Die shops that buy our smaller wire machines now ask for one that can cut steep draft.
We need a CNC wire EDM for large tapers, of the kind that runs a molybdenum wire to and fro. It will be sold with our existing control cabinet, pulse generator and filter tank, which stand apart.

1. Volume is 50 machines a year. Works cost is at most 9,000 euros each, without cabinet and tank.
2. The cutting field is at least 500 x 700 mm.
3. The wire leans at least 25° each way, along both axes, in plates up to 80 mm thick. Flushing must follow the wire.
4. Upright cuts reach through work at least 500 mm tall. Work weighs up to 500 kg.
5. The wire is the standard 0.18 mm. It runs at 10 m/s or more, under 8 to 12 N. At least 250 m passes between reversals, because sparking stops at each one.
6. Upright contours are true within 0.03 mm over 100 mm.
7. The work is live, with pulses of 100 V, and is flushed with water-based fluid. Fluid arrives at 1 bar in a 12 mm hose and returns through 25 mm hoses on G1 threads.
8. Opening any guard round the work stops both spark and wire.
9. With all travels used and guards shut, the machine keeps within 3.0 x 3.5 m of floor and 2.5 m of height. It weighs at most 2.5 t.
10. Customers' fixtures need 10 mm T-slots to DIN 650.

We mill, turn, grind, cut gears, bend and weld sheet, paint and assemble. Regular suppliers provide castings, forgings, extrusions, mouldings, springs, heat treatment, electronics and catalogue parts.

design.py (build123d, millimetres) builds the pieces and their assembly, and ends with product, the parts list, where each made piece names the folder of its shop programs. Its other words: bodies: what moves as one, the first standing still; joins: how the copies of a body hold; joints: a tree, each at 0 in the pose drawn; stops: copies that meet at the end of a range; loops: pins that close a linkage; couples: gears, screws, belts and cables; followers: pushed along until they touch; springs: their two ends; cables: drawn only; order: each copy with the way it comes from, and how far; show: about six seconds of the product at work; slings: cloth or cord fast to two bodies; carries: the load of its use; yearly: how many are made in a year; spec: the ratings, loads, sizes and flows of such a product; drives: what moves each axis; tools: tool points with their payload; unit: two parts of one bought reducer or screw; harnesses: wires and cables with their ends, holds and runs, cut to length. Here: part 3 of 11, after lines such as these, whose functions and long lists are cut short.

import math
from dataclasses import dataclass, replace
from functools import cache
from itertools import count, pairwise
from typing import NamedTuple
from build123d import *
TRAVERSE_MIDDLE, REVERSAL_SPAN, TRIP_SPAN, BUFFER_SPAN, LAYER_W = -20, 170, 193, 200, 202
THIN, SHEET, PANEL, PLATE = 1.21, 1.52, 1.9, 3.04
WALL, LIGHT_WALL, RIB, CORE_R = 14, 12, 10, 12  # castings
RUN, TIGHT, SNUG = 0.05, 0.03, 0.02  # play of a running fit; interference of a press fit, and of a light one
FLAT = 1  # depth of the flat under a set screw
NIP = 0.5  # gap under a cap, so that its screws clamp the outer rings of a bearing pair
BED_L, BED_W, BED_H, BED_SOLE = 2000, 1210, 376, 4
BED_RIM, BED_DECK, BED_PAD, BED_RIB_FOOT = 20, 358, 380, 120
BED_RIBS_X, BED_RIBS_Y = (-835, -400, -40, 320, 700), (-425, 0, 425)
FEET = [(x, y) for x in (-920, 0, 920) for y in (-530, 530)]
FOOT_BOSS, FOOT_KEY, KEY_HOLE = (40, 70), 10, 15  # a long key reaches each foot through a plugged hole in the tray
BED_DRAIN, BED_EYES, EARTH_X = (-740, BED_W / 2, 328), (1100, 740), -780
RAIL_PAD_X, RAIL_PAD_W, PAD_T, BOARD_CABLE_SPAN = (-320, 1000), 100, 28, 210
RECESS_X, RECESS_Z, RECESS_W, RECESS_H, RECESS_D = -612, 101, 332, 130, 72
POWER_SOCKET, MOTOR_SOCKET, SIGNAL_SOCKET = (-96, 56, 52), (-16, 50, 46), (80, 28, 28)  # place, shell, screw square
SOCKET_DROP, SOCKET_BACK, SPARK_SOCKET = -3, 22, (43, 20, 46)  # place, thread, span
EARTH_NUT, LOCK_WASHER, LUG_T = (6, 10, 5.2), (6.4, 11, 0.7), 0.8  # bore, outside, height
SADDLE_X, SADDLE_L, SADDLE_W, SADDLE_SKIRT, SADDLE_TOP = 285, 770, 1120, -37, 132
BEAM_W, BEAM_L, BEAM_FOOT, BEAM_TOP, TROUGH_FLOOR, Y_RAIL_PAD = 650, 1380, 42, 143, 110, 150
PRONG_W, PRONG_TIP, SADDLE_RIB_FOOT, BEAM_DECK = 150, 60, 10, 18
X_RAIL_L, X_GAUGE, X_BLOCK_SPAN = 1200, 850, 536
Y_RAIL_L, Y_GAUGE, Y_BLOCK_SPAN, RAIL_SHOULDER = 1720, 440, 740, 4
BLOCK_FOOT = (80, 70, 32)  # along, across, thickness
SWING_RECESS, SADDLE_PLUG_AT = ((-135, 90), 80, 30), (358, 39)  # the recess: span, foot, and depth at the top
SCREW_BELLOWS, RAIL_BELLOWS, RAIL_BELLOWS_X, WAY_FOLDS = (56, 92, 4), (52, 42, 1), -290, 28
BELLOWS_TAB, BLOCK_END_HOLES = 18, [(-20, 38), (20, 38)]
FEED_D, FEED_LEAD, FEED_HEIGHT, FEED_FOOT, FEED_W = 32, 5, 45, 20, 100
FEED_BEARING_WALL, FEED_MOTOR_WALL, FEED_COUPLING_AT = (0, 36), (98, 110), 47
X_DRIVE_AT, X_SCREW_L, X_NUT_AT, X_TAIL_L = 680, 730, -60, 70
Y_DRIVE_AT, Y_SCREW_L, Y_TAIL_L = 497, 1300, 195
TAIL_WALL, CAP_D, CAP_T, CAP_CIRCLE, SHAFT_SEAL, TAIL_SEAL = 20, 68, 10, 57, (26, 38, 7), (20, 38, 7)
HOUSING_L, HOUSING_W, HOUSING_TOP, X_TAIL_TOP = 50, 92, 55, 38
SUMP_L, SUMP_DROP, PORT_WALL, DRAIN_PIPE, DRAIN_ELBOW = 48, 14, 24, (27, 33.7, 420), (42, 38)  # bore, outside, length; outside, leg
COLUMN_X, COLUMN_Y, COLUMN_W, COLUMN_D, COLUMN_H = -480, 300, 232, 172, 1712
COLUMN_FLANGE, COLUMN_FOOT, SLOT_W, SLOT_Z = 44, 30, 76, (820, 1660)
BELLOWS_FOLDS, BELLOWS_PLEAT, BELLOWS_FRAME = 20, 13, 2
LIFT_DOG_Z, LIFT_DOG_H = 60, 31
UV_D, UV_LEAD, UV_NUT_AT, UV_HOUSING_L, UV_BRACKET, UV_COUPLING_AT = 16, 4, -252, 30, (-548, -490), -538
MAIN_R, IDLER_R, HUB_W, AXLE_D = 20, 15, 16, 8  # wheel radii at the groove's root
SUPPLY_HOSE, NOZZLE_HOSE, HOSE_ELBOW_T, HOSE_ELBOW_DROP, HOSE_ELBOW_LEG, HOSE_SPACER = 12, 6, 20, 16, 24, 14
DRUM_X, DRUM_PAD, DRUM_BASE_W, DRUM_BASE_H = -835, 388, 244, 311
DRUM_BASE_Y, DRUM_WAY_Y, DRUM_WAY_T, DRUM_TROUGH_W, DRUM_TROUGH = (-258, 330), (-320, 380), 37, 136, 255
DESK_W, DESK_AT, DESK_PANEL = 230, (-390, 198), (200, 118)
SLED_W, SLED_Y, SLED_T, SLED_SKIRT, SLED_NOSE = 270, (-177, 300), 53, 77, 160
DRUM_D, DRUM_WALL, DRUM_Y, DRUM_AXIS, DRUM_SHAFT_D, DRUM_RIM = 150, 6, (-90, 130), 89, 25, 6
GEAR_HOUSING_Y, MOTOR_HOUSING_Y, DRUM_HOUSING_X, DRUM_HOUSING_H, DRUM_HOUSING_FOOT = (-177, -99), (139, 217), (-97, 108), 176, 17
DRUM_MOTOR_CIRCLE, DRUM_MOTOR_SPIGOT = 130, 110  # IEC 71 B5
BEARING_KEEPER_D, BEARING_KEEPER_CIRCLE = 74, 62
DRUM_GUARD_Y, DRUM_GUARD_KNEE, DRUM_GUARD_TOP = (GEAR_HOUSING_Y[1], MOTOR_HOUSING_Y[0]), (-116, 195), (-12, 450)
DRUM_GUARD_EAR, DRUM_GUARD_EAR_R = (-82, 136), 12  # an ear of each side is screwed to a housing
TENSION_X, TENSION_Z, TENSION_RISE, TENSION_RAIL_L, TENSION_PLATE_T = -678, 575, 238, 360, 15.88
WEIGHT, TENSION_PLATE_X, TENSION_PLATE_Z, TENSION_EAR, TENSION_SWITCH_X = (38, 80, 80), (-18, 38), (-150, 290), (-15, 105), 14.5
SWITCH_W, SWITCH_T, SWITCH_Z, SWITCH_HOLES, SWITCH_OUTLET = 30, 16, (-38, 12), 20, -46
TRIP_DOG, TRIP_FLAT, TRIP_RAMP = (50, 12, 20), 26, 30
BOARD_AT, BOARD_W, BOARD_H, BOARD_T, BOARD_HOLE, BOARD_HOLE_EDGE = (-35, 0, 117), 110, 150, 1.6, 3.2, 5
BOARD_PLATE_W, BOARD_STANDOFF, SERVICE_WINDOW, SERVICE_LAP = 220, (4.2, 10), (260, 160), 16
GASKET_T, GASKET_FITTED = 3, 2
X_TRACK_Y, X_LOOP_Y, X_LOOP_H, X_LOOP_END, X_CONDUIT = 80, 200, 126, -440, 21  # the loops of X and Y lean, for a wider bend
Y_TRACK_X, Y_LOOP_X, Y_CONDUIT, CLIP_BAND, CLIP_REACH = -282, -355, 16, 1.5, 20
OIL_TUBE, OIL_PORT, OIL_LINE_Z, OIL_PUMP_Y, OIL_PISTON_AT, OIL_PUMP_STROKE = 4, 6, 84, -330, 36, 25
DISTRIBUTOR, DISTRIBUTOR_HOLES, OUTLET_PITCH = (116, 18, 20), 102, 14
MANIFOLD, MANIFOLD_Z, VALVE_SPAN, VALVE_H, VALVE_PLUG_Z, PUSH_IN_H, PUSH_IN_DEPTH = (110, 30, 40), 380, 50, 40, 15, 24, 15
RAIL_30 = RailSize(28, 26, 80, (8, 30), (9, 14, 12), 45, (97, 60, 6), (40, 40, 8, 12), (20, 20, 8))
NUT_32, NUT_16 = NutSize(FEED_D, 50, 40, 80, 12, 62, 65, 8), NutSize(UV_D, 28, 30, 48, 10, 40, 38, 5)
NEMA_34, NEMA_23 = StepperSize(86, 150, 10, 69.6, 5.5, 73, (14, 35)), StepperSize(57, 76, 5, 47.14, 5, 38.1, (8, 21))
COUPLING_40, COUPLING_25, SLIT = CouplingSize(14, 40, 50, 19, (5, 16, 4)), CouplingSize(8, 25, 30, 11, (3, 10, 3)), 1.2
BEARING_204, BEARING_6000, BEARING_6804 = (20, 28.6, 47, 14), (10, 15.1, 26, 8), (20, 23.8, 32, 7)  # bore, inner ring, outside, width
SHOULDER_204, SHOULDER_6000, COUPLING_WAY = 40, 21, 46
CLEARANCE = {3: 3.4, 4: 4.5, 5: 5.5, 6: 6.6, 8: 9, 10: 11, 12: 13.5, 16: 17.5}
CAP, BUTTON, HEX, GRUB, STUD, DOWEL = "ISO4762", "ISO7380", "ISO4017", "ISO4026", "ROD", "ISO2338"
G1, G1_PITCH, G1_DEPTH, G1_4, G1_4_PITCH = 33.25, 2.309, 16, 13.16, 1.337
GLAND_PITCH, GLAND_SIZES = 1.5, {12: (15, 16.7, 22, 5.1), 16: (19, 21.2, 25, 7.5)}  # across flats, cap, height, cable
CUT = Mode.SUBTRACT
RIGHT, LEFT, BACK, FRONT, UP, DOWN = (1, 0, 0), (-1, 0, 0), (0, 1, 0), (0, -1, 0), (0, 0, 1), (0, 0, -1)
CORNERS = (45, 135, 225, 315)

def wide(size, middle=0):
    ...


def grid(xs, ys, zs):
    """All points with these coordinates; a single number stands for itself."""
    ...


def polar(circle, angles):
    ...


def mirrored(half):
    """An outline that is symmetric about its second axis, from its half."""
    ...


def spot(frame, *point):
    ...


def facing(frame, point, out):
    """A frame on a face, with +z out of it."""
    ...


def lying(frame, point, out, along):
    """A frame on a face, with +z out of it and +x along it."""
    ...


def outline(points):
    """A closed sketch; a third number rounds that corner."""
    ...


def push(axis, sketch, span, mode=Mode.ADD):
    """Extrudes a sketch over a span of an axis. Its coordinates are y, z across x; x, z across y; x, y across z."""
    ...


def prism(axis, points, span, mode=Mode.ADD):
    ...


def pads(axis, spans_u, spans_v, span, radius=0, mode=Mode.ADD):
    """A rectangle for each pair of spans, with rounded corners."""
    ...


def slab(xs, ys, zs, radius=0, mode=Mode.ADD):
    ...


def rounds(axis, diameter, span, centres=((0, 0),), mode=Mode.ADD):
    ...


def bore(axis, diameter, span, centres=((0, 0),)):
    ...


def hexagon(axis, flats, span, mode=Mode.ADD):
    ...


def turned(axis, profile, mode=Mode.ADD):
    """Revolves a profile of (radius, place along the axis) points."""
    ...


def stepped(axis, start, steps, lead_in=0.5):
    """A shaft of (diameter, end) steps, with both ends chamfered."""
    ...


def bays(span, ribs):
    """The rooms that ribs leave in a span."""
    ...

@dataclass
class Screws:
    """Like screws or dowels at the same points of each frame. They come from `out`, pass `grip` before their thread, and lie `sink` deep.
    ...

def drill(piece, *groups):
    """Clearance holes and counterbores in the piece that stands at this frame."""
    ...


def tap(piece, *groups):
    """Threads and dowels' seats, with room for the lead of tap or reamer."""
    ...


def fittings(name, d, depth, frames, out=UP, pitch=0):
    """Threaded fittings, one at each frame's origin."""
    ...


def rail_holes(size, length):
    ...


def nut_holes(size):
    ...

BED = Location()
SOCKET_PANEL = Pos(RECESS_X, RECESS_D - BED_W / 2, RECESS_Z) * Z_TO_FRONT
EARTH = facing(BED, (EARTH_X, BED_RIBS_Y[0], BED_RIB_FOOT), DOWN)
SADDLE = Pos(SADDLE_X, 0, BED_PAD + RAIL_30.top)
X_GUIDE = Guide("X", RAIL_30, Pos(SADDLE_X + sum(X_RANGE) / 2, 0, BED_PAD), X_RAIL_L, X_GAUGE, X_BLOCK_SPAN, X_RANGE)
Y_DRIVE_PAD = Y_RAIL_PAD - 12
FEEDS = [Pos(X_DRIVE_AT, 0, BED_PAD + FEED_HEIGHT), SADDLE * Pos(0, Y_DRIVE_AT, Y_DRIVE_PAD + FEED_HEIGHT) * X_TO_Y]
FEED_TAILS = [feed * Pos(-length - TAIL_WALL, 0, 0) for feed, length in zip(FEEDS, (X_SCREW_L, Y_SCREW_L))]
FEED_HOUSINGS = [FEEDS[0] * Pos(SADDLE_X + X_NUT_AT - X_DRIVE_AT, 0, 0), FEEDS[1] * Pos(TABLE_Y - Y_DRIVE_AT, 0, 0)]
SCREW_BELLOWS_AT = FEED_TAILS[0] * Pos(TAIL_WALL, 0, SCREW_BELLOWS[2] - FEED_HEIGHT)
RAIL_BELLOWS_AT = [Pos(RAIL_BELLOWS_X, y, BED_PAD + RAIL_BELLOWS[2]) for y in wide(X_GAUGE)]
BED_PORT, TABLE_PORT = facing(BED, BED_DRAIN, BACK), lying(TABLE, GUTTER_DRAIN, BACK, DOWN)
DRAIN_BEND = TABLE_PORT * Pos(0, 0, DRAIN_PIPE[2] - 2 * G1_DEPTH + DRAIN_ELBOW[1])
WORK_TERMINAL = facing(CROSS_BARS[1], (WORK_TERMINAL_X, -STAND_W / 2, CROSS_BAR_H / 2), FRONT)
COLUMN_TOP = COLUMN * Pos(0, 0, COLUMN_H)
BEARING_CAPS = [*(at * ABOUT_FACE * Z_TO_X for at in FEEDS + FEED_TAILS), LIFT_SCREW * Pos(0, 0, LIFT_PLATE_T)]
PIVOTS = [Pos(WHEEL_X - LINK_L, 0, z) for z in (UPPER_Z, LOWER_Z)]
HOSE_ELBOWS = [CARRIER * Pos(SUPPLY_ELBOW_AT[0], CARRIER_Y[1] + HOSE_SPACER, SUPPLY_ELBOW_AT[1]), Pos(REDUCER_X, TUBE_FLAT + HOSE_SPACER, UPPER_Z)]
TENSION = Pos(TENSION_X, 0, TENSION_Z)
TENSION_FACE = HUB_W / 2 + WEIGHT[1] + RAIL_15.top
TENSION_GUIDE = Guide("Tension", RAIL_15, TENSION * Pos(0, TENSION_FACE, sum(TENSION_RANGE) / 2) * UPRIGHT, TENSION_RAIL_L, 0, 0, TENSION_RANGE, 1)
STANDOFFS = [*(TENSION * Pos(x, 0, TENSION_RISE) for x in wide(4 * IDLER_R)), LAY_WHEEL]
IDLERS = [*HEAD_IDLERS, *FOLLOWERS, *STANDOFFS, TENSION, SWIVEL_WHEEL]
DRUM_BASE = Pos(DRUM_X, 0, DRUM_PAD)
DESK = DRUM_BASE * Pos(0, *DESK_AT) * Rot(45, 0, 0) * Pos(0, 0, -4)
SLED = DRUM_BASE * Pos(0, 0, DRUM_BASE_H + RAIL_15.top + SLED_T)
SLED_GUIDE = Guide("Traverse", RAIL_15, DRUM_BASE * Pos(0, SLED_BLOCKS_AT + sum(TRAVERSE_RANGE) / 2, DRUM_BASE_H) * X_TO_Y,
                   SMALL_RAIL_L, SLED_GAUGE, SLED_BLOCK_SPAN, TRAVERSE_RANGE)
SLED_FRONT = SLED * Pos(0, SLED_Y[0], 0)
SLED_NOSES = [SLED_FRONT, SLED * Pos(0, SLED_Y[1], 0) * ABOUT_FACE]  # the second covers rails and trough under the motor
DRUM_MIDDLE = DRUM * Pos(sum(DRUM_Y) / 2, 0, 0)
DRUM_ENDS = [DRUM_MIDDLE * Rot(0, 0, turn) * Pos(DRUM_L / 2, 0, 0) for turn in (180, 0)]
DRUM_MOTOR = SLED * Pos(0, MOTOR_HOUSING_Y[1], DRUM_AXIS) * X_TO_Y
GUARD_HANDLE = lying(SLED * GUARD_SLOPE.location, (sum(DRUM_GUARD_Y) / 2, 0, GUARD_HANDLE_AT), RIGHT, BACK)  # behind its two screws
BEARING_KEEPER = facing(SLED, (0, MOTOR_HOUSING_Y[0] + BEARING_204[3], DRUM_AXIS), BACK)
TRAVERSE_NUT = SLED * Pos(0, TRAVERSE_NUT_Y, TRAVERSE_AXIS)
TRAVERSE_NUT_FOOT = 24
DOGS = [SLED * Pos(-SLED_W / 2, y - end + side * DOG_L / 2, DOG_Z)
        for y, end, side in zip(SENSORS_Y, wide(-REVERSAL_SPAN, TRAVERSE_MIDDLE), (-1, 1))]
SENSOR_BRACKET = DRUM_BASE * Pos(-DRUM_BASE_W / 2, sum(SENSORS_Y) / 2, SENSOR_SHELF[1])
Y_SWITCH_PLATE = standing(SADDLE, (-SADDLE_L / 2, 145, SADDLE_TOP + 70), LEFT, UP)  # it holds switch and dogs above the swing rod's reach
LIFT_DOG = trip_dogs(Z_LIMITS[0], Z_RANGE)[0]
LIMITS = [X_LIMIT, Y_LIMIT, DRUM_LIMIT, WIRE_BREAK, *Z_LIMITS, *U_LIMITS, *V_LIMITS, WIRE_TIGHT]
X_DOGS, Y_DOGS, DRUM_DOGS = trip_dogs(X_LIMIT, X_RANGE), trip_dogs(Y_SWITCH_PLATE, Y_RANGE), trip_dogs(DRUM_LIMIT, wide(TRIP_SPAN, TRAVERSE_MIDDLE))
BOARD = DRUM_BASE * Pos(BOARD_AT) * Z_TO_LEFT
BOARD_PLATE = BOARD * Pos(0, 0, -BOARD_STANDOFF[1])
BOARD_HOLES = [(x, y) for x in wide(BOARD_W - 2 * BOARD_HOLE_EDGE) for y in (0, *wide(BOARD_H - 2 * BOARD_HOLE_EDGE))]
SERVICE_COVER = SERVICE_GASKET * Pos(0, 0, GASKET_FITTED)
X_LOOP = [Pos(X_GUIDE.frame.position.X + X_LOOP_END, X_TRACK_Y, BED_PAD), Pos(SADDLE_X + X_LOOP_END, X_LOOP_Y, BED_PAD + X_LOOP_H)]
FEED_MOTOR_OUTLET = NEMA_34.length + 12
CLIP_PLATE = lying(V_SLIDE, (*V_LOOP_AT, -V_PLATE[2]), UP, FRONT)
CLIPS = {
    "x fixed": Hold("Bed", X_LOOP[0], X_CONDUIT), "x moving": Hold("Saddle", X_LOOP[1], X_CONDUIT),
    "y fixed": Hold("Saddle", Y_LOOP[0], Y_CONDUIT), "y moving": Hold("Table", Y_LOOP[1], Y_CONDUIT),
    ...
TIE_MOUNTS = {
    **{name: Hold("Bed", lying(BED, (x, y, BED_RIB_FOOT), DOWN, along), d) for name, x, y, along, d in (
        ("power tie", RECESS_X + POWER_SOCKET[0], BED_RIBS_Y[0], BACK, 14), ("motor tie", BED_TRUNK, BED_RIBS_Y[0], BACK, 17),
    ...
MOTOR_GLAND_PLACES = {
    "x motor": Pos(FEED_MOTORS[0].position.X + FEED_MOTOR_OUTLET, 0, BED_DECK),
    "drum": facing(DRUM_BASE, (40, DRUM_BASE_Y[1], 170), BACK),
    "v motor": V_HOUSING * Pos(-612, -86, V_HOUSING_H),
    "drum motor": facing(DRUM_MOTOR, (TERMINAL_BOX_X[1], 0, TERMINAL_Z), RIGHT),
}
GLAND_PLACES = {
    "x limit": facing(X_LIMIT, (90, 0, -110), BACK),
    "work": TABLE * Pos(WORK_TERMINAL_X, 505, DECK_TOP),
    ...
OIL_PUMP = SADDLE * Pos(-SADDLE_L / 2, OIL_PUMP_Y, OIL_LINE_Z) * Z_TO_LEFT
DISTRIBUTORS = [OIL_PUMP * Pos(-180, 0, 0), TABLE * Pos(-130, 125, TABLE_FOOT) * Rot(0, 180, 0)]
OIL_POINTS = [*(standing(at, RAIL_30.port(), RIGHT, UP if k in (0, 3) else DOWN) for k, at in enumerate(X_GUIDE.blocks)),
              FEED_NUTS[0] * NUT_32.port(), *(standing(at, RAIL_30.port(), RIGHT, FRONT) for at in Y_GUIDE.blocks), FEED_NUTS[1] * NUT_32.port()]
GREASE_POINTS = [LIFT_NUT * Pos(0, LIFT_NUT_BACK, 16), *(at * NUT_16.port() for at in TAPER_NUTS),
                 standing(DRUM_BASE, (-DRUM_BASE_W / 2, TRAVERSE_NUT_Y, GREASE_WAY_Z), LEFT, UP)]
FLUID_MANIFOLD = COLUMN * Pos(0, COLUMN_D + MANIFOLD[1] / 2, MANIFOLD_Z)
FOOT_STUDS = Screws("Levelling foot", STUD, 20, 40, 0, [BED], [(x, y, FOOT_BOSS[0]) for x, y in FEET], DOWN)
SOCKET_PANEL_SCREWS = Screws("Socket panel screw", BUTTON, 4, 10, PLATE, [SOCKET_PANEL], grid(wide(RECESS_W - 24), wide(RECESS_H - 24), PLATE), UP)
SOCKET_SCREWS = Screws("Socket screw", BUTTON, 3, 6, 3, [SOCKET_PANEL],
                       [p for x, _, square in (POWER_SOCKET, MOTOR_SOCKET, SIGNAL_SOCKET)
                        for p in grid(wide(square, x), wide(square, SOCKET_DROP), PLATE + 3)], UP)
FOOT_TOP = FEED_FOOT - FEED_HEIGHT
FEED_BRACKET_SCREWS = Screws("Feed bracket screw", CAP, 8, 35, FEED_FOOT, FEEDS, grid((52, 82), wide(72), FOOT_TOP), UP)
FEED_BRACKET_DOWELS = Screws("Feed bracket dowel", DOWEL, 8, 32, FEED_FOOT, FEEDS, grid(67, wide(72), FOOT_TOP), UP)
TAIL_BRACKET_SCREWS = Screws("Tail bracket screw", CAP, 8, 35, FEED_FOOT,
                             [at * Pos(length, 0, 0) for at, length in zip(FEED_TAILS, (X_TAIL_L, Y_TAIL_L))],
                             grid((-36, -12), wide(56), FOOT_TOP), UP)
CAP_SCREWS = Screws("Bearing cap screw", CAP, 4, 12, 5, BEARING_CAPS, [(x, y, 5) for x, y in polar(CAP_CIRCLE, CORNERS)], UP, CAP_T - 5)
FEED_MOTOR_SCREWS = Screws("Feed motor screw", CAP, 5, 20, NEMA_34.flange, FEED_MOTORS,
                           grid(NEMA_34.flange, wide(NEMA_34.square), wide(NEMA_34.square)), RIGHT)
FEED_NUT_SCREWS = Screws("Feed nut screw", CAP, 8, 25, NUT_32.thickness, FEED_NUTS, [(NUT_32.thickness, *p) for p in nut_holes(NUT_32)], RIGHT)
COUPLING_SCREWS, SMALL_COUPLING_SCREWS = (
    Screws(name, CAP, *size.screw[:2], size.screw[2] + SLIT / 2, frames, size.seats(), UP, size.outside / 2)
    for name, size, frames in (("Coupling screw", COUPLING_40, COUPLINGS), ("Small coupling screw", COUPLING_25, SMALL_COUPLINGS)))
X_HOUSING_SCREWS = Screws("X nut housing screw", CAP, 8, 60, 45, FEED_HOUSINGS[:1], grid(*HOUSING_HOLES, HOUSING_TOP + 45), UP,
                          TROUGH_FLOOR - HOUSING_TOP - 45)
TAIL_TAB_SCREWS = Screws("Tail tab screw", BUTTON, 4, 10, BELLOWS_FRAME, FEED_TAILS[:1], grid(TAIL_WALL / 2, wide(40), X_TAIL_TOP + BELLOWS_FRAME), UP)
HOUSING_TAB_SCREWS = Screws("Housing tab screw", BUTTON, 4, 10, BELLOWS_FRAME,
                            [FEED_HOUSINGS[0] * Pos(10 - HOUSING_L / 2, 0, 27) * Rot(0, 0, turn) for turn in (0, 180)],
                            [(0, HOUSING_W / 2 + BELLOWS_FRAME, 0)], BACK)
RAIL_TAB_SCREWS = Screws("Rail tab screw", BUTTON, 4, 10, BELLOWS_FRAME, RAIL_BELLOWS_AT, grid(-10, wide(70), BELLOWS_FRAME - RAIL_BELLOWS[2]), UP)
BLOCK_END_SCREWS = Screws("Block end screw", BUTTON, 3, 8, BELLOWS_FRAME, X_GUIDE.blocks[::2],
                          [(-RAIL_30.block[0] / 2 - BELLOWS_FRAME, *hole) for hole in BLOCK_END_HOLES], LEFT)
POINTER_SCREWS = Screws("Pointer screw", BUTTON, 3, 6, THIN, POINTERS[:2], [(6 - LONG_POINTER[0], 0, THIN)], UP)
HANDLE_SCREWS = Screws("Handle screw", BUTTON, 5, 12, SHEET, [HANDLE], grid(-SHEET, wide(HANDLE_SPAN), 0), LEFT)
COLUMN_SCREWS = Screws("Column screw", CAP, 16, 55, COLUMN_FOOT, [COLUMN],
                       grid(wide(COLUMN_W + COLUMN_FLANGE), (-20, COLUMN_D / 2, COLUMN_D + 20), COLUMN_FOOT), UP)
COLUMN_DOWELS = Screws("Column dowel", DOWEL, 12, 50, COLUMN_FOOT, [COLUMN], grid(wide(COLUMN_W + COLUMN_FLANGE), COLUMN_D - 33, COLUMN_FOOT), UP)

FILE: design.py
HOSE_ELBOW_SCREWS = Screws("Hose elbow screw", CAP, 4, 40, HOSE_ELBOW_T + HOSE_SPACER, HOSE_ELBOWS, [(0, HOSE_ELBOW_T, 0)], BACK)
AXLE_STUDS = Screws("Shoulder screw", STUD, 6, 10, 0, IDLERS + PIVOTS, [(0, HUB_W / 2, 0)], FRONT)

TENSION_BLOCK_SCREWS = TENSION_GUIDE.block_screws(40, WEIGHT[1])
TENSION_PLATE_SCREWS = Screws("Tension plate screw", CAP, 8, 30, TENSION_PLATE_T, [TENSION],
                              grid(TENSION_PLATE_X[1] - 12, TENSION_FACE, wide(90, sum(TENSION_EAR) / 2)), FRONT)
STANDOFF_SCREWS = Screws("Standoff screw", CAP, 6, 30, TENSION_PLATE_T, STANDOFFS, [(0, TENSION_FACE + TENSION_PLATE_T, 0)], BACK)
DRUM_BASE_SCREWS = Screws("Drum base bolt", HEX, 12, 40, 20, [DRUM_BASE * Pos(0, y, 0) * Rot(0, 0, turn) for y, turn in zip(DRUM_BASE_Y, (0, 180))],
                          grid(wide(140), 20, 20), UP, then=(0, -250, 0))
DESK_SCREWS = Screws("Button panel screw", BUTTON, 3, 8, PANEL, [DESK], grid(wide(DESK_PANEL[0] - 10), wide(DESK_PANEL[1] - 10), PANEL), UP)
SLED_BLOCK_SCREWS = SLED_GUIDE.block_screws(40, SLED_T)
TRAVERSE_NUT_SCREWS = Screws("Traverse nut screw", CAP, 6, 20, 10, [TRAVERSE_NUT], grid(wide(50), 0, 10 - TRAVERSE_NUT_FOOT), UP)
DRUM_HOUSINGS = [SLED * Pos(0, sum(span) / 2, 0) for span in (GEAR_HOUSING_Y, MOTOR_HOUSING_Y)]
DRUM_HOUSING_BOLTS = (DRUM_HOUSING_X[0] - 15, DRUM_HOUSING_X[1] + 15)
DRUM_HOUSING_SCREWS = Screws("Drum housing bolt", HEX, 8, 30, DRUM_HOUSING_FOOT, DRUM_HOUSINGS,
                             grid(DRUM_HOUSING_BOLTS, wide(46), DRUM_HOUSING_FOOT), UP)
DRUM_HOUSING_DOWELS = Screws("Drum housing dowel", DOWEL, 8, 32, DRUM_HOUSING_FOOT, DRUM_HOUSINGS, grid(DRUM_HOUSING_BOLTS, 0, DRUM_HOUSING_FOOT), UP)
DRUM_MOTOR_SCREWS = Screws("Drum motor bolt", HEX, 8, 25, 10, [DRUM_MOTOR * Rot(turn, 0, 0) for turn in CORNERS],
                           [(10, DRUM_MOTOR_CIRCLE / 2, 0)], RIGHT, then=(0, 120, 0))
BEARING_KEEPER_SCREWS = Screws("Bearing keeper screw", BUTTON, 4, 10, PLATE, [BEARING_KEEPER],
                               [(x, y, PLATE) for x, y in polar(BEARING_KEEPER_CIRCLE, CORNERS)], UP)
GEAR_COVER_SCREWS = Screws("Gear cover screw", BUTTON, 4, 10, PLATE, [SLED_FRONT],
                           [(x, -PLATE, z) for x, z in ((-89, 12), (100, 12), (100, 168), (-89, 134))], FRONT)
SLED_NOSE_SCREWS = Screws("Carriage nose screw", BUTTON, 5, 12, SHEET, SLED_NOSES,
                          grid((-116, -88, 88, 116), -SHEET, -18), FRONT, then=(0, -200, -60))
GEAR_SHIELD_SCREWS = Screws("Gear shield screw", BUTTON, 4, 10, SHEET, [SLED_FRONT], grid(wide(152), -SHEET, -42), FRONT)
DRUM_GUARD_SCREWS = Screws("Drum guard screw", BUTTON, 5, 12, SHEET, [SLED], grid(DRUM_GUARD_KNEE[0] - 11, (-70, 20, 110), SHEET), UP)
GUARD_EAR_SCREWS = Screws("Guard ear screw", BUTTON, 5, 12, SHEET,
                          [lying(SLED, (DRUM_GUARD_EAR[0], y, DRUM_GUARD_EAR[1]), out, (3, 0, 4)) for y, out in zip(DRUM_GUARD_Y, (BACK, FRONT))],
                          [(0, 0, SHEET)], UP, then=(300, 0, 0))
GUARD_HANDLE_SCREWS = Screws("Guard handle screw", CAP, HANDLE_SCREWS.d, HANDLE_SCREWS.length, SHEET, [GUARD_HANDLE], HANDLE_SCREWS.points, LEFT)
DOG_SCREWS = Screws("Dog screw", CAP, 5, 12, PANEL, DOGS, [(-PANEL, 0, 24)], LEFT)
SENSOR_BRACKET_SCREWS = Screws("Sensor bracket screw", BUTTON, 5, 12, PANEL, [SENSOR_BRACKET], grid(-PANEL, wide(64), -22), LEFT)
WIRE_SCREWS = Screws("Wire screw", BUTTON, 4, 5, 0, [DRUM_MIDDLE], grid(wide(LAYER_W + 8), DRUM_D / 2, 0), BACK)
DRUM_END_SCREWS = Screws("Drum end screw", CAP, 3, 10, DRUM_RIM / 2, DRUM_ENDS,
                         [(DRUM_RIM / 2, *p) for p in polar(DRUM_D - DRUM_WALL, (30, 150, 270))], RIGHT, DRUM_RIM / 2)

LIMIT_SCREWS = Screws("Limit switch screw", CAP, 4, 25, SWITCH_T, LIMITS, grid(wide(SWITCH_HOLES), SWITCH_T, 0), BACK)
SWITCH_PLATE_SCREWS = Screws("Switch plate screw", BUTTON, 5, 12, PLATE, [Y_SWITCH_PLATE], grid(wide(22), PLATE, -92), BACK)
TRIP_DOG_SCREWS = Screws("Trip dog screw", CAP, 4, 20, TRIP_DOG[1], X_DOGS + DRUM_DOGS, grid(wide(24), TRIP_DOG[1], 12), BACK)
SKIRT_DOG_SCREWS = Screws("Skirt dog screw", CAP, 4, 20, TRIP_DOG[1] + PANEL, Y_DOGS, TRIP_DOG_SCREWS.points, BACK)
LIFT_DOG_SCREWS = Screws("Lift dog screw", CAP, 4, 20, TRIP_DOG[1], [LIFT_DOG], grid(wide(24), TRIP_DOG[1], LIFT_DOG_H - 9), BACK)
BOARD_SCREWS = Screws("Board screw", BUTTON, 3, 6, BOARD_T, [BOARD], [(x, y, BOARD_T) for x, y in BOARD_HOLES], UP)
BOARD_PLATE_SCREWS = Screws("Board plate screw", BUTTON, 5, 12, PANEL, [BOARD_PLATE], grid(wide(160), PANEL - BOARD_AT[2], -40), BACK)
SERVICE_COVER_SCREWS = Screws("Service cover screw", BUTTON, 4, 12, SHEET + GASKET_FITTED, [SERVICE_COVER],
                              grid((0, *wide(SERVICE_WINDOW[0] + SERVICE_LAP)), wide(SERVICE_WINDOW[1] + SERVICE_LAP), SHEET), UP)
CLIP_SCREWS = Screws("Clip screw", BUTTON, 5, 12, 2 * CLIP_BAND, [hold.frame for hold in CLIPS.values()], [(0, CLIP_REACH, 2 * CLIP_BAND)], UP)
CLIP_PLATE_SCREWS = Screws("Clip plate screw", BUTTON, 4, 10, PLATE, [CLIP_PLATE], grid(0, (40, 60), -PLATE), DOWN)
TIE_STUDS = fittings("Tie mount", 5, 10, [hold.frame for hold in TIE_MOUNTS.values()])
EARTH_STUD = Screws("Earth stud", STUD, EARTH_NUT[0], 30, 17, [EARTH], [(0, 0, 17)], UP)
TERMINAL_SCREW = Screws("Terminal screw", CAP, 6, 12, 0, [WORK_TERMINAL], [(0, 0, 0)], UP)
MOTOR_GLANDS = fittings("Motor gland", 16, LIGHT_WALL, list(MOTOR_GLAND_PLACES.values()), pitch=GLAND_PITCH)
GLANDS = fittings("Gland", 12, LIGHT_WALL, list(GLAND_PLACES.values()), pitch=GLAND_PITCH)

OIL_PUMP_SCREWS = Screws("Oil pump screw", CAP, 6, 16, 6, [OIL_PUMP], grid(wide(64), 20, 6), UP)
DISTRIBUTOR_SCREWS = Screws("Distributor screw", CAP, 5, 30, DISTRIBUTOR[2], DISTRIBUTORS, grid(wide(DISTRIBUTOR_HOLES), 0, DISTRIBUTOR[2]), UP)
OIL_ELBOWS = fittings("Oil elbow", OIL_PORT, 5, OIL_POINTS, BACK)
NIPPLES = fittings("Grease nipple", OIL_PORT, 5, GREASE_POINTS, BACK)
MANIFOLD_SCREWS = Screws("Manifold screw", CAP, 5, 40, MANIFOLD[1], [FLUID_MANIFOLD], grid(wide(86), MANIFOLD[1] / 2, -13), BACK)
DRAIN_PORTS = fittings("Drain port", G1, G1_DEPTH, [BED_PORT, TABLE_PORT], pitch=G1_PITCH)
HOSE_TAILS = fittings("Hose tail", G1, G1_DEPTH, [BED_PORT, facing(DRAIN_BEND, (DRAIN_ELBOW[1], 0, 0), RIGHT)], pitch=G1_PITCH)

# Threads for eye bolts
BED_EYE_BOLTS = Screws("Bed eye bolt", STUD, 20, 30, 0, [X_GUIDE.frame], grid(*map(wide, BED_EYES), 0), UP)
SADDLE_EYE_BOLTS = Screws("Saddle eye bolt", STUD, 16, 27, 0, [SADDLE], grid(wide(590), wide(280), BEAM_TOP), UP)
COLUMN_EYE_BOLTS = Screws("Column eye bolt", STUD, 12, 21, 0, [COLUMN_TOP], grid(wide(COLUMN_W - 60), COLUMN_D / 2, 0), UP)


# ---------------------------------------------------------------- Bought guides, bearings and drives

def rail_section(size, play=0):
    half, waist, top = size.width / 2 + play, 0.325 * size.width + play, size.height
    return mirrored([(half, 0), (half, 0.3 * top), (waist, 0.42 * top), (waist, 0.55 * top), (half, 0.7 * top),
                     (half, 0.86 * top), (0.75 * half, top + play)])


@cache
def make_rail(size, length):
    hole, counterbore, depth = size.hole
    with BuildPart() as part:
        prism("x", rail_section(size), wide(length))
        with Locations(*grid(rail_holes(size, length), 0, size.height)):
            CounterBoreHole(hole / 2, counterbore / 2, depth)
    return part.part

@cache
def make_block(size):
    (length, width, gap), (along, across, d, depth) = size.block, size.pattern
    with BuildPart() as part:
        slab(wide(0.7 * length), wide(width), (gap, size.top))
        slab(wide(length), wide(width - 1), (gap, size.top - 1))  # end caps with wipers
        prism("x", rail_section(size, RUN), wide(length), CUT)
        with Locations(*grid(wide(along), wide(across), size.top)):
            Hole(d / 2, depth)
        end, *port = size.port()
        if size == RAIL_30:
            bore("x", OIL_PORT, (end - 7, end), [tuple(port)])
            bore("x", BLOCK_END_SCREWS.d, (-end, BLOCK_END_SCREWS.length - end), BLOCK_END_HOLES)
        else:
            rounds("x", 5, (end, end + 5), [tuple(port)])  # grease nipple
    return part.part


@cache
def make_buffer(size):
    diameter, height, stud = size.buffer
    with BuildPart() as part:
        stepped("z", -2 * stud, [(stud, 0), (diameter, height)])
    return part.part


@cache
def ring(axis, inside, outside, span):
    with BuildPart() as part:
        rounds(axis, outside, span)
        bore(axis, inside, span)
    return part.part


def make_washer(size):
    return ring("z", *size[:2], (0, size[2]))


def make_inner_ring(size):
    return ring("z", size[0], size[1], (0, size[3]))


def make_outer_ring(size):
    return ring("z", size[1] + 0.1, size[2], (0, size[3]))


@cache
def make_locknut(d, nose, outside, height):
    with BuildPart() as part:
        stepped("z", 0, [(nose, 2), (outside, height)], 0.3)
        bore("z", d, (0, height))
        with PolarLocations(outside / 2, 4):
            Box(3, d / 5, 2 * height, mode=CUT)
    return part.part


@cache
def make_coupling(size):
    screws = COUPLING_SCREWS if size == COUPLING_40 else SMALL_COUPLING_SCREWS
    with BuildPart() as part:
        stepped("x", 0, [(size.outside, size.hub), (size.outside - 4, size.length - size.hub), (size.outside, size.length)])
        bore("x", size.bore, (0, size.length))
        pads("z", [(0, size.hub), (size.length - size.hub, size.length)], [(0, size.outside)], wide(SLIT), mode=CUT)
        drill(screws.frames[0], screws)
        tap(screws.frames[0], screws)
    return part.part


@cache
def make_ball_nut(size):
    with BuildPart() as part:
        stepped("x", -size.length, [(size.body - 0.02, 0), (size.flange, size.thickness)])
        slab((-size.length, size.thickness), wide(size.flange), wide(size.flats), mode=Mode.INTERSECT)
        bore("x", size.bore + 2 * RUN, (-size.length, size.thickness))
        bore("x", CLEARANCE[size.screw], (0, size.thickness), nut_holes(size))
        with Locations(facing(size.port(), (0, 0, 0), BACK)):
            CounterBoreHole(1.5, OIL_PORT / 2, 6, size.flange / 2)
    return part.part


def make_feed_screw(length):
    tail = -length - TAIL_WALL
    with BuildPart() as part:
        stepped("x", tail - 34, [(12, tail - 12), (20, tail + BEARING_204[3]), (26, -length), (FEED_D, -12), (26, 0),
                                 (20, 45), (NEMA_34.shaft[0], 70)])
    return part.part


@cache
def make_taper_screw():
    rear = UV_BRACKET[1]
    with BuildPart() as part:
        stepped("x", rear - 32, [(NEMA_23.shaft[0], rear - 12), (10, rear - 2), (14, rear + 6), (UV_D, -4), (14, 0), (10, 25), (8, 50)])
        slab((38, 50), wide(8), (-4, FLAT - 4), mode=CUT)
    return part.part


@cache
def make_stepper_case(size):
    corner = size.side - size.square
    with BuildPart() as part:
        pads("x", [wide(size.side)], [wide(size.side)], (0, size.length), 4)
        notches = [wide(2 * corner, v) for v in wide(size.side)]
        pads("x", notches, notches, (size.flange, size.length), 4, CUT)
        rounds("x", size.spigot - RUN, (-1.6, 0))
        bore("x", size.hole, (0, size.flange), [p[1:] for p in grid(0, wide(size.square), wide(size.square))])
        bore("x", size.shaft[0] + RUN, (-2, 40))
    return part.part


@cache
def make_feed_motor_case():
    """Its terminal hood lets the cable out downward."""
    with BuildPart() as part:
        add(make_stepper_case(NEMA_34))
        pads("x", [wide(36)], [(0, 38)], (NEMA_34.length, FEED_MOTOR_OUTLET + 8), 4)
    return part.part


@cache
def make_motor_shaft(d, length):
    with BuildPart() as part:
        stepped("x", -length, [(d, 40)])
    return part.part


# ---------------------------------------------------------------- Bed

def sump(port, width, top):
    """An open well behind a drain's G1 port, which looks to the back"""
    x, y, z = port
    slab(wide(width, x), (y - PORT_WALL - SUMP_L - RIB, y), (z - SUMP_DROP - 9, top), 8)
    slab(wide(width - 2 * RIB, x), (y - PORT_WALL - SUMP_L, y - PORT_WALL), (z - SUMP_DROP, top), 6, CUT)


def stud_bosses(name, frame, level, *more):
    """Bosses on the ribs' feet, for the piece's tie mounts and for other screws"""
    seats = [hold.frame for hold in TIE_MOUNTS.values() if hold.piece == name] + list(more)
    rounds("z", 22, (level, level + 22), [tuple(spot(frame.inverse() * seat)[:2]) for seat in seats])


def rooms_under(pad, ribs):
    """The cored rooms within a pad's span, between the ribs that cross it."""
    low, high = pad[0] + RIB, pad[1] - RIB
    return [(a, b) for a, b in bays((low, high), [rib for rib in ribs if low < rib < high]) if b - a > WALL]


@cache
def bed_casting():
    inside_x, inside_y = wide(BED_L - 2 * WALL), wide(BED_W - 2 * WALL)
    pad, ceiling, recess_back = (BED_DECK, BED_PAD), BED_DECK - WALL, RECESS_D - BED_W / 2
    rails, clip = wide(X_RAIL_L, X_GUIDE.frame.position.X), X_LOOP[0].position.X
    rail_pads, tail = [wide(RAIL_PAD_W, y) for y in wide(X_GAUGE)], FEED_TAILS[0].position.X
    drive_pads = [(X_DRIVE_AT, X_DRIVE_AT + FEED_MOTOR_WALL[1]), (tail, tail + X_TAIL_L)]
    curb = (clip - 15, clip + 175), wide(60, X_TRACK_Y)
    column_pad = wide(COLUMN_W + 2 * COLUMN_FLANGE, COLUMN_X), wide(COLUMN_D + 2 * COLUMN_FLANGE, COLUMN_Y + COLUMN_D / 2)
    with BuildPart() as part:
        slab(wide(BED_L), wide(BED_W), (BED_SOLE, BED_H), 10)
        slab(wide(BED_L - 2 * BED_RIM), wide(BED_W - 2 * BED_RIM), (BED_DECK, BED_H), CORE_R, CUT)
        fillet(part.edges().group_by(Axis.Z)[-1], 3)
        # Ribs, foot bosses and cable ways
        slab(inside_x, inside_y, (0, BED_RIB_FOOT), CORE_R, CUT)
        rooms_x, rooms_y = bays(inside_x, BED_RIBS_X), bays(inside_y, BED_RIBS_Y)
        pads("z", rooms_x, rooms_y, (0, ceiling), CORE_R, CUT)
        bore("x", 90, inside_x, [(sum(room) / 2, 230) for room in rooms_y])
        bore("y", 110, inside_y, [(sum(room) / 2, 230) for room in rooms_x])
        pads("z", [wide(140, x) for x, _ in FEET[::2]], [wide(130, y) for _, y in FEET[:2]], FOOT_BOSS, CORE_R)
        for wall, (_, y) in zip(inside_y, FEET):
            prism("x", [(wall, FOOT_BOSS[1]), (2 * y - wall, FOOT_BOSS[1]), (2 * y - wall, BED_RIB_FOOT), (wall, BED_RIB_FOOT)],
                  wide(RIB, BED_RIBS_X[2]))
        # Machined pads; the near rail lies against a shoulder
        pads("z", [RAIL_PAD_X], rail_pads, pad)
        slab(rails, wide(20, -(X_GAUGE + RAIL_30.width) / 2 - 10), (BED_PAD, BED_PAD + RAIL_SHOULDER))
        rounds("z", 56, pad, [tuple(seat.position)[:2] for seat in BED_EYE_BOLTS.seats()])
        pads("z", drive_pads, [wide(FEED_W + 10)], pad, 5)
        slab(*column_pad, pad, CORE_R)
        slab(wide(DRUM_BASE_W + 4, DRUM_X), (DRUM_BASE_Y[0] - 2, DRUM_BASE_Y[1] + 2), (BED_DECK, DRUM_PAD), 6)
        # The pads are cored from below; the bolts of column and drum base keep their bosses
        for xs, ys in (*(((RAIL_PAD_X[0], inside_x[1]), span) for span in rail_pads), *((span, wide(FEED_W + 10)) for span in drive_pads), column_pad):
            pads("z", rooms_under(xs, BED_RIBS_X), rooms_under(ys, BED_RIBS_Y), (ceiling, BED_PAD - PAD_T), 6, CUT)
        pads("z", bays(wide(DRUM_BASE_W - 2 * WALL, DRUM_X), [DRUM_X]), bays((DRUM_BASE_Y[0] + WALL, DRUM_BASE_Y[1] - WALL), [0]),
             (ceiling, DRUM_PAD - WALL), CORE_R, CUT)
        for screws, span in ((DRUM_BASE_SCREWS, (BED_DECK, DRUM_PAD)), (COLUMN_SCREWS, (ceiling, BED_PAD))):
            rounds("z", 2 * screws.d + 2, span, [tuple(seat.position)[:2] for seat in screws.seats()])
        # Connector recess
        pads("y", [wide(RECESS_W + 2 * WALL, RECESS_X)], [wide(RECESS_H + 2 * WALL, RECESS_Z)], (inside_y[0], recess_back + WALL), CORE_R)
        pads("y", [wide(RECESS_W, RECESS_X)], [wide(RECESS_H, RECESS_Z)], (-BED_W / 2, recess_back), 5, CUT)
        pads("y", [wide(RECESS_W - 44, RECESS_X)], [wide(RECESS_H - 36, RECESS_Z)], (recess_back, recess_back + WALL), CORE_R, CUT)
        # A track for the saddle's conduit, which ends in a curb round its slot
        slab((clip - 260, clip), wide(26, X_TRACK_Y), pad, 6)
        slab(*curb, pad, CORE_R)
        pads("z", rooms_under(curb[0], BED_RIBS_X), rooms_under(curb[1], BED_RIBS_Y), (ceiling, BED_PAD - PAD_T), 6, CUT)
        slab((clip + 40, clip + 160), wide(32, X_TRACK_Y), (ceiling, BED_PAD), CORE_R, CUT)
        # Cable holes under column and drum base, the tray's drain, and holes for hooks
        bore("z", 70, (ceiling, DRUM_PAD), [(COLUMN_X, COLUMN_Y + 65), (DRUM_X + 55, 200), *((DRUM_X - 55, y) for y in wide(BOARD_CABLE_SPAN))])
        pads("y", [wide(56, MOTOR_GLANDS.frames[0].position.X)], [(ceiling - 100, ceiling)], wide(RIB), CORE_R, CUT)
        stud_bosses("Bed", BED, BED_RIB_FOOT, EARTH)
        sump(BED_DRAIN, 80, BED_DECK)
        bore("y", 70, (inside_y[1], BED_W / 2), [(-640, 230), (600, 230)])
    return part.part


def make_bed():
    with BuildPart() as part:
        add(bed_casting())
        bore("z", KEY_HOLE, (BED_DECK - WALL, BED_DECK), FEET)
        tap(BED, FOOT_STUDS, SOCKET_PANEL_SCREWS, X_GUIDE.screws, X_GUIDE.buffers, FEED_BRACKET_SCREWS, FEED_BRACKET_DOWELS, TAIL_BRACKET_SCREWS,
            COLUMN_SCREWS, COLUMN_DOWELS, DRUM_BASE_SCREWS, POINTER_SCREWS, LIMIT_SCREWS, BOARD_PLATE_SCREWS, CLIP_SCREWS, TIE_STUDS, EARTH_STUD,
            MOTOR_GLANDS, GLANDS, DRAIN_PORTS, RAIL_TAB_SCREWS, BED_EYE_BOLTS)
    return part.part


@cache
def make_levelling_foot():
    top = FOOT_BOSS[0] + FOOT_STUDS.length
    with BuildPart() as part:
        turned("z", [(0, 0), (50, 0), (50, 8), (20, 18), (FOOT_STUDS.d / 2, 18), (FOOT_STUDS.d / 2, top), (0, top)])
        hexagon("z", 30, (18, 32))
        hexagon("z", FOOT_KEY, (top - FOOT_KEY, top), CUT)
    return part.part


@cache
def make_lock_washer():
    """DIN 6798 A, pressed flat"""
    inside, outside, thickness = LOCK_WASHER
    with BuildPart() as part:
        add(ring("z", inside, outside, (0, thickness)))
        with PolarLocations(outside / 2, 12):
            Box(2.4, 0.8, 2 * thickness, mode=CUT)
    return part.part


def make_socket_panel():
    with BuildPart() as part:
        slab(wide(RECESS_W - 6), wide(RECESS_H - 6), (0, PLATE), 4)
        for x, shell, _ in (POWER_SOCKET, MOTOR_SOCKET, SIGNAL_SOCKET):
            bore("z", shell - 3, (0, PLATE), [(x, SOCKET_DROP)])
        bore("z", SPARK_SOCKET[1] + 0.4, (0, PLATE), [(SPARK_SOCKET[0], y) for y in wide(SPARK_SOCKET[2])])
        drill(SOCKET_PANEL, SOCKET_PANEL_SCREWS)
        tap(SOCKET_PANEL, SOCKET_SCREWS)
    return part.part


def make_socket(size, *contact_rings):
    """Without the chain of its dust cap"""
    _, shell, square = size
    with BuildPart() as part:
        slab(wide(square + 11), wide(square + 11), (0, 3), 5)
        stepped("z", -SOCKET_BACK, [(shell - 4, 0), (shell, 20)])
        bore("z", shell - 8, (14, 20))
        bore("z", shell / 18, (4, 14), [p for circle, count in contact_rings for p in polar(circle, [360 * k / count for k in range(count)])])
        with GridLocations(square, square, 2, 2):
            Hole(CLEARANCE[3] / 2)
    return part.part


@cache
def make_spark_socket():
    with BuildPart() as part:
        stepped("z", -SOCKET_BACK, [(SPARK_SOCKET[1], 0), (SPARK_SOCKET[1] + 3, 1)], 0.3)
        with Locations((0, 0, 1)):
            CounterBoreHole(3, 8, 8, 20)
    return part.part


# ---------------------------------------------------------------- Feed drives of X and Y

@cache
def make_feed_bracket():
    """Carries the preloaded 7204 pair, back to back, and a NEMA 34 mount"""
    with BuildPart() as part:
        prism("x", mirrored([(FEED_W / 2, -FEED_HEIGHT), (FEED_W / 2, FEED_HEIGHT, 6)]), (NIP, FEED_MOTOR_WALL[1]))
        pads("y", [(FEED_BEARING_WALL[1], FEED_MOTOR_WALL[0])], [(FOOT_TOP, 2 * FEED_HEIGHT)], wide(FEED_W), mode=CUT)
        bore("x", BEARING_204[2], (0, 2 * BEARING_204[3]))
        bore("x", SHOULDER_204, FEED_BEARING_WALL)
        bore("x", COUPLING_WAY, FEED_MOTOR_WALL)
        bore("x", NEMA_34.spigot, wide(6, FEED_MOTOR_WALL[1]))
        drill(FEEDS[0], FEED_BRACKET_SCREWS, FEED_BRACKET_DOWELS)
        tap(FEEDS[0], CAP_SCREWS, FEED_MOTOR_SCREWS)
    return part.part


def tail_bracket(frame, foot, top):
    """A foot, given by half its outline, with a wall in which the screw's 6204 floats."""
    neck = foot[0][1]
    with BuildPart() as part:
        prism("x", mirrored([(neck, -FEED_HEIGHT), (neck, FOOT_TOP + 6, 10), (FEED_W / 2, 0), (FEED_W / 2, top, 5)]), (0, TAIL_WALL))
        prism("z", [(x, -y) for x, y in foot] + foot[::-1], (-FEED_HEIGHT, FOOT_TOP))
        bore("x", BEARING_204[2], (0, BEARING_204[3] + 1))
        bore("x", SHOULDER_204, (0, TAIL_WALL))
        drill(frame, TAIL_BRACKET_SCREWS)
        tap(frame, CAP_SCREWS, TAIL_TAB_SCREWS)
    return part.part


def make_x_tail_bracket():
    return tail_bracket(FEED_TAILS[0], [(TAIL_WALL, 40), (X_TAIL_L, 40)], X_TAIL_TOP)


def make_y_tail_bracket():
    return tail_bracket(FEED_TAILS[1], [(TAIL_WALL, 26), (TAIL_WALL + 12, 26), (Y_TAIL_L - 48, 40), (Y_TAIL_L, 40)], 57)


@cache
def make_bearing_cap():
    with BuildPart() as part:
        stepped("z", 0, [(CAP_D, CAP_T)], 1)
        bore("z", SHAFT_SEAL[1], (0, CAP_T))
        drill(BEARING_CAPS[0], CAP_SCREWS)
    return part.part


@cache
def make_feed_nut_housing():
    """Nut housing 32"""
    with BuildPart() as part:
        prism("x", mirrored([(32, -36), (HOUSING_W / 2, -22), (HOUSING_W / 2, HOUSING_TOP)]), wide(HOUSING_L))
        bore("x", NUT_32.body, wide(HOUSING_L))
        tap(FEED_HOUSINGS[0], FEED_NUT_SCREWS, X_HOUSING_SCREWS, HOUSING_TAB_SCREWS)
    return part.part


def way_bellows(size, length):
    """An upturned channel of pleated cloth along x, between two thin end frames."""
    half, height, _ = size

    def arch(inset, band):
        side, top = half - inset, height - inset
        return outline(mirrored([(side - band, top - band), (side - band, 0), (side, 0), (side, top)]))

    step = (length - 2 * BELLOWS_FRAME) / (2 * WAY_FOLDS)
    loft([Plane.YZ.offset(BELLOWS_FRAME + k * step) * arch(BELLOWS_PLEAT * (1 - k % 2), 1) for k in range(2 * WAY_FOLDS + 1)], ruled=True)
    for start in (0, length - BELLOWS_FRAME):
        push("x", arch(0, BELLOWS_PLEAT + 2), (start, start + BELLOWS_FRAME))


def make_screw_bellows():
    """Keeps the spill of the cut off the X screw, from its tail bracket to the nut housing"""
    length, _, side_tab = spot(SCREW_BELLOWS_AT.inverse() * FEED_HOUSINGS[0], -HOUSING_L / 2, 0, 27)
    top_tab = FEED_HEIGHT + X_TAIL_TOP - SCREW_BELLOWS[2]
    with BuildPart() as part:
        way_bellows(SCREW_BELLOWS, length)
        slab((-BELLOWS_TAB, 0), wide(60), (top_tab, top_tab + BELLOWS_FRAME))
        pads("z", [(length, length + BELLOWS_TAB)], [wide(BELLOWS_FRAME, y) for y in wide(HOUSING_W + BELLOWS_FRAME)], wide(BELLOWS_TAB, side_tab))
        drill(SCREW_BELLOWS_AT, TAIL_TAB_SCREWS, HOUSING_TAB_SCREWS)
    return part.part


@cache
def make_rail_bellows():
    """Covers an X rail from its end to the saddle's rear block"""
    half, height, lift = RAIL_BELLOWS
    with BuildPart() as part:
        way_bellows(RAIL_BELLOWS, X_GUIDE.blocks[0].position.X - RAIL_30.block[0] / 2 - RAIL_BELLOWS_X)
        prism("y", [(-BELLOWS_TAB, -lift), (BELLOWS_FRAME, -lift), (BELLOWS_FRAME, height), (0, height), (0, BELLOWS_FRAME - lift),
                    (-BELLOWS_TAB, BELLOWS_FRAME - lift)], wide(2 * half))
        drill(RAIL_BELLOWS_AT[0], RAIL_TAB_SCREWS, BLOCK_END_SCREWS)
    return part.part


# ---------------------------------------------------------------- Saddle, table and way covers

def block_feet(xs, ys, length, width, thickness, top):
    """A foot for each block, under a cross of ribs; its screws go in through holes in the deck"""
    for size_x, size_y, height, radius in ((length, width, thickness, 8), (length, 20, top, 0), (20, width, top, 0)):
        pads("z", [wide(size_x, x) for x in xs], [wide(size_y, y) for y in ys], (0, height), radius)


@cache
def saddle_casting():
    prong_in, beam_end = BEAM_W / 2 - PRONG_W, BEAM_L / 2
    prongs = [(side * prong_in, side * BEAM_W / 2) for side in (-1, 1)]
    inside_y = wide(SADDLE_W - 2 * WALL)
    rooms_y = bays(inside_y, (-X_GAUGE / 2, -140, 140, X_GAUGE / 2))
    rear_room, middle_room, front_room = bays(wide(SADDLE_L - 2 * WALL), wide(Y_GAUGE))
    end_rooms = [(side * SADDLE_W / 2, side * (beam_end - WALL)) for side in (-1, 1)]
    rail_rooms = [(side * a, side * b) for side in (-1, 1) for a, b in bays((prong_in - LIGHT_WALL, BEAM_W / 2 - WALL), [Y_GAUGE / 2])]
    with BuildPart() as part:
        # Upper beam with four prongs, on the lower body
        prism("x", mirrored([(SADDLE_W / 2, BEAM_FOOT), (beam_end, BEAM_FOOT), (Y_RAIL_L / 2, PRONG_TIP), (Y_RAIL_L / 2, BEAM_TOP)]), wide(BEAM_W))
        pads("z", [wide(2 * prong_in)], [(side * beam_end, side * Y_RAIL_L) for side in (-1, 1)], (0, BEAM_TOP), 6, CUT)
        slab(wide(SADDLE_L), wide(SADDLE_W), (SADDLE_SKIRT, SADDLE_TOP), 4)
        prism("y", mirrored([(prong_in - 55, TROUGH_FLOOR), (prong_in - 8, BEAM_TOP)]), wide(Y_RAIL_L), CUT)
        # Ribbed underside
        slab(wide(SADDLE_L - 2 * WALL), inside_y, (SADDLE_SKIRT, SADDLE_RIB_FOOT), CORE_R, CUT)
        pads("z", [rear_room, front_room], rooms_y, (0, SADDLE_TOP - LIGHT_WALL), CORE_R, CUT)
        pads("z", [middle_room], rooms_y, (0, TROUGH_FLOOR - LIGHT_WALL), CORE_R, CUT)
        pads("z", bays(wide(BEAM_W - 2 * WALL), wide(Y_GAUGE)), end_rooms, (0, TROUGH_FLOOR - LIGHT_WALL), CORE_R, CUT)
        pads("z", rail_rooms, rooms_y + end_rooms, (0, BEAM_TOP - BEAM_DECK), CORE_R, CUT)
        pads("z", [wide(PRONG_W - 2 * WALL, sum(prong) / 2) for prong in prongs],
             [(side * beam_end, side * (Y_RAIL_L / 2 - WALL)) for side in (-1, 1)], (0, BEAM_TOP - BEAM_DECK), CORE_R, CUT)
        pads("x", [wide(110, y) for y in wide(X_GAUGE)], [(2 * SADDLE_SKIRT, 0)], wide(SADDLE_L), 6, CUT)
        pads("x", [wide(FEED_W + 24)], [(2 * SADDLE_SKIRT, HOUSING_TOP)], wide(SADDLE_L), 6, CUT)
        block_feet(wide(X_BLOCK_SPAN), wide(X_GAUGE), *BLOCK_FOOT, SADDLE_TOP)
        slab(wide(HOUSING_L + 10, X_NUT_AT), wide(FEED_W), (HOUSING_TOP, TROUGH_FLOOR), 8)
        # Machined pads; the front rail lies against a shoulder
        pads("z", [wide(56, x) for x in wide(Y_GAUGE - 18)], [wide(Y_RAIL_L)], (BEAM_TOP, Y_RAIL_PAD))
        slab(wide(14, (Y_GAUGE - RAIL_30.width) / 2 - 7), wide(Y_RAIL_L), (Y_RAIL_PAD, Y_RAIL_PAD + RAIL_SHOULDER))
        tail = FEED_TAILS[1].position.Y + Y_TAIL_L
        pads("z", [wide(FEED_W)], [(Y_DRIVE_AT, Y_DRIVE_AT + FEED_MOTOR_WALL[1]), (tail - 52, tail)], (TROUGH_FLOOR, Y_DRIVE_PAD), 5)
        # Lugs for the trip dogs, bosses for eye bolts, a shelf for the conduit, and ways for cables and oil tubes
        rear, shelf = -SADDLE_L / 2, spot(SADDLE.inverse() * X_LOOP[1])[2]
        pads("y", [wide(TRIP_DOG[0], spot(SADDLE.inverse() * at)[0]) for at in X_DOGS],
             [(SADDLE_SKIRT, SADDLE_SKIRT + 26)], (SADDLE_W / 2, BED_W / 2))
        rounds("z", 40, (BEAM_TOP - 46, SADDLE_TOP), [p[:2] for p in SADDLE_EYE_BOLTS.points])
        prism("y", [(rear, shelf), (X_LOOP_END - 12, shelf), (X_LOOP_END - 12, shelf - 16), (rear, shelf - 24)], wide(60, X_LOOP_Y))
        pads("x", [wide(90, X_TRACK_Y)], [(2 * SADDLE_SKIRT, 0)], (rear, rear + WALL), 6, CUT)
        bore("x", 36, (rear, rear + WALL), [(X_LOOP_Y, shelf + 19), (-X_LOOP_Y, 30)])
        bore("x", 50, wide(RIB, -Y_GAUGE / 2), [(X_LOOP_Y + 40, 66)])
        bore("y", 40, wide(300), [(-150, 74)])
        # The rear edge is bevelled where the swing rod's tail passes
        (near, far), foot, depth = SWING_RECESS
        prism("y", [(rear, foot - WALL), (rear + WALL, foot - WALL), (rear + depth + 20, SADDLE_TOP), (rear, SADDLE_TOP)], (near - WALL, far + WALL))
        prism("y", [(rear, foot), (rear + depth, SADDLE_TOP), (rear, SADDLE_TOP)], (near, far), CUT)
        stud_bosses("Saddle", SADDLE, SADDLE_RIB_FOOT)
        pads("z", [wide(32, x) for x in (Y_TRACK_X, -90)], [(230, 320)], (TROUGH_FLOOR - LIGHT_WALL, BEAM_TOP), CORE_R, CUT)
    return part.part
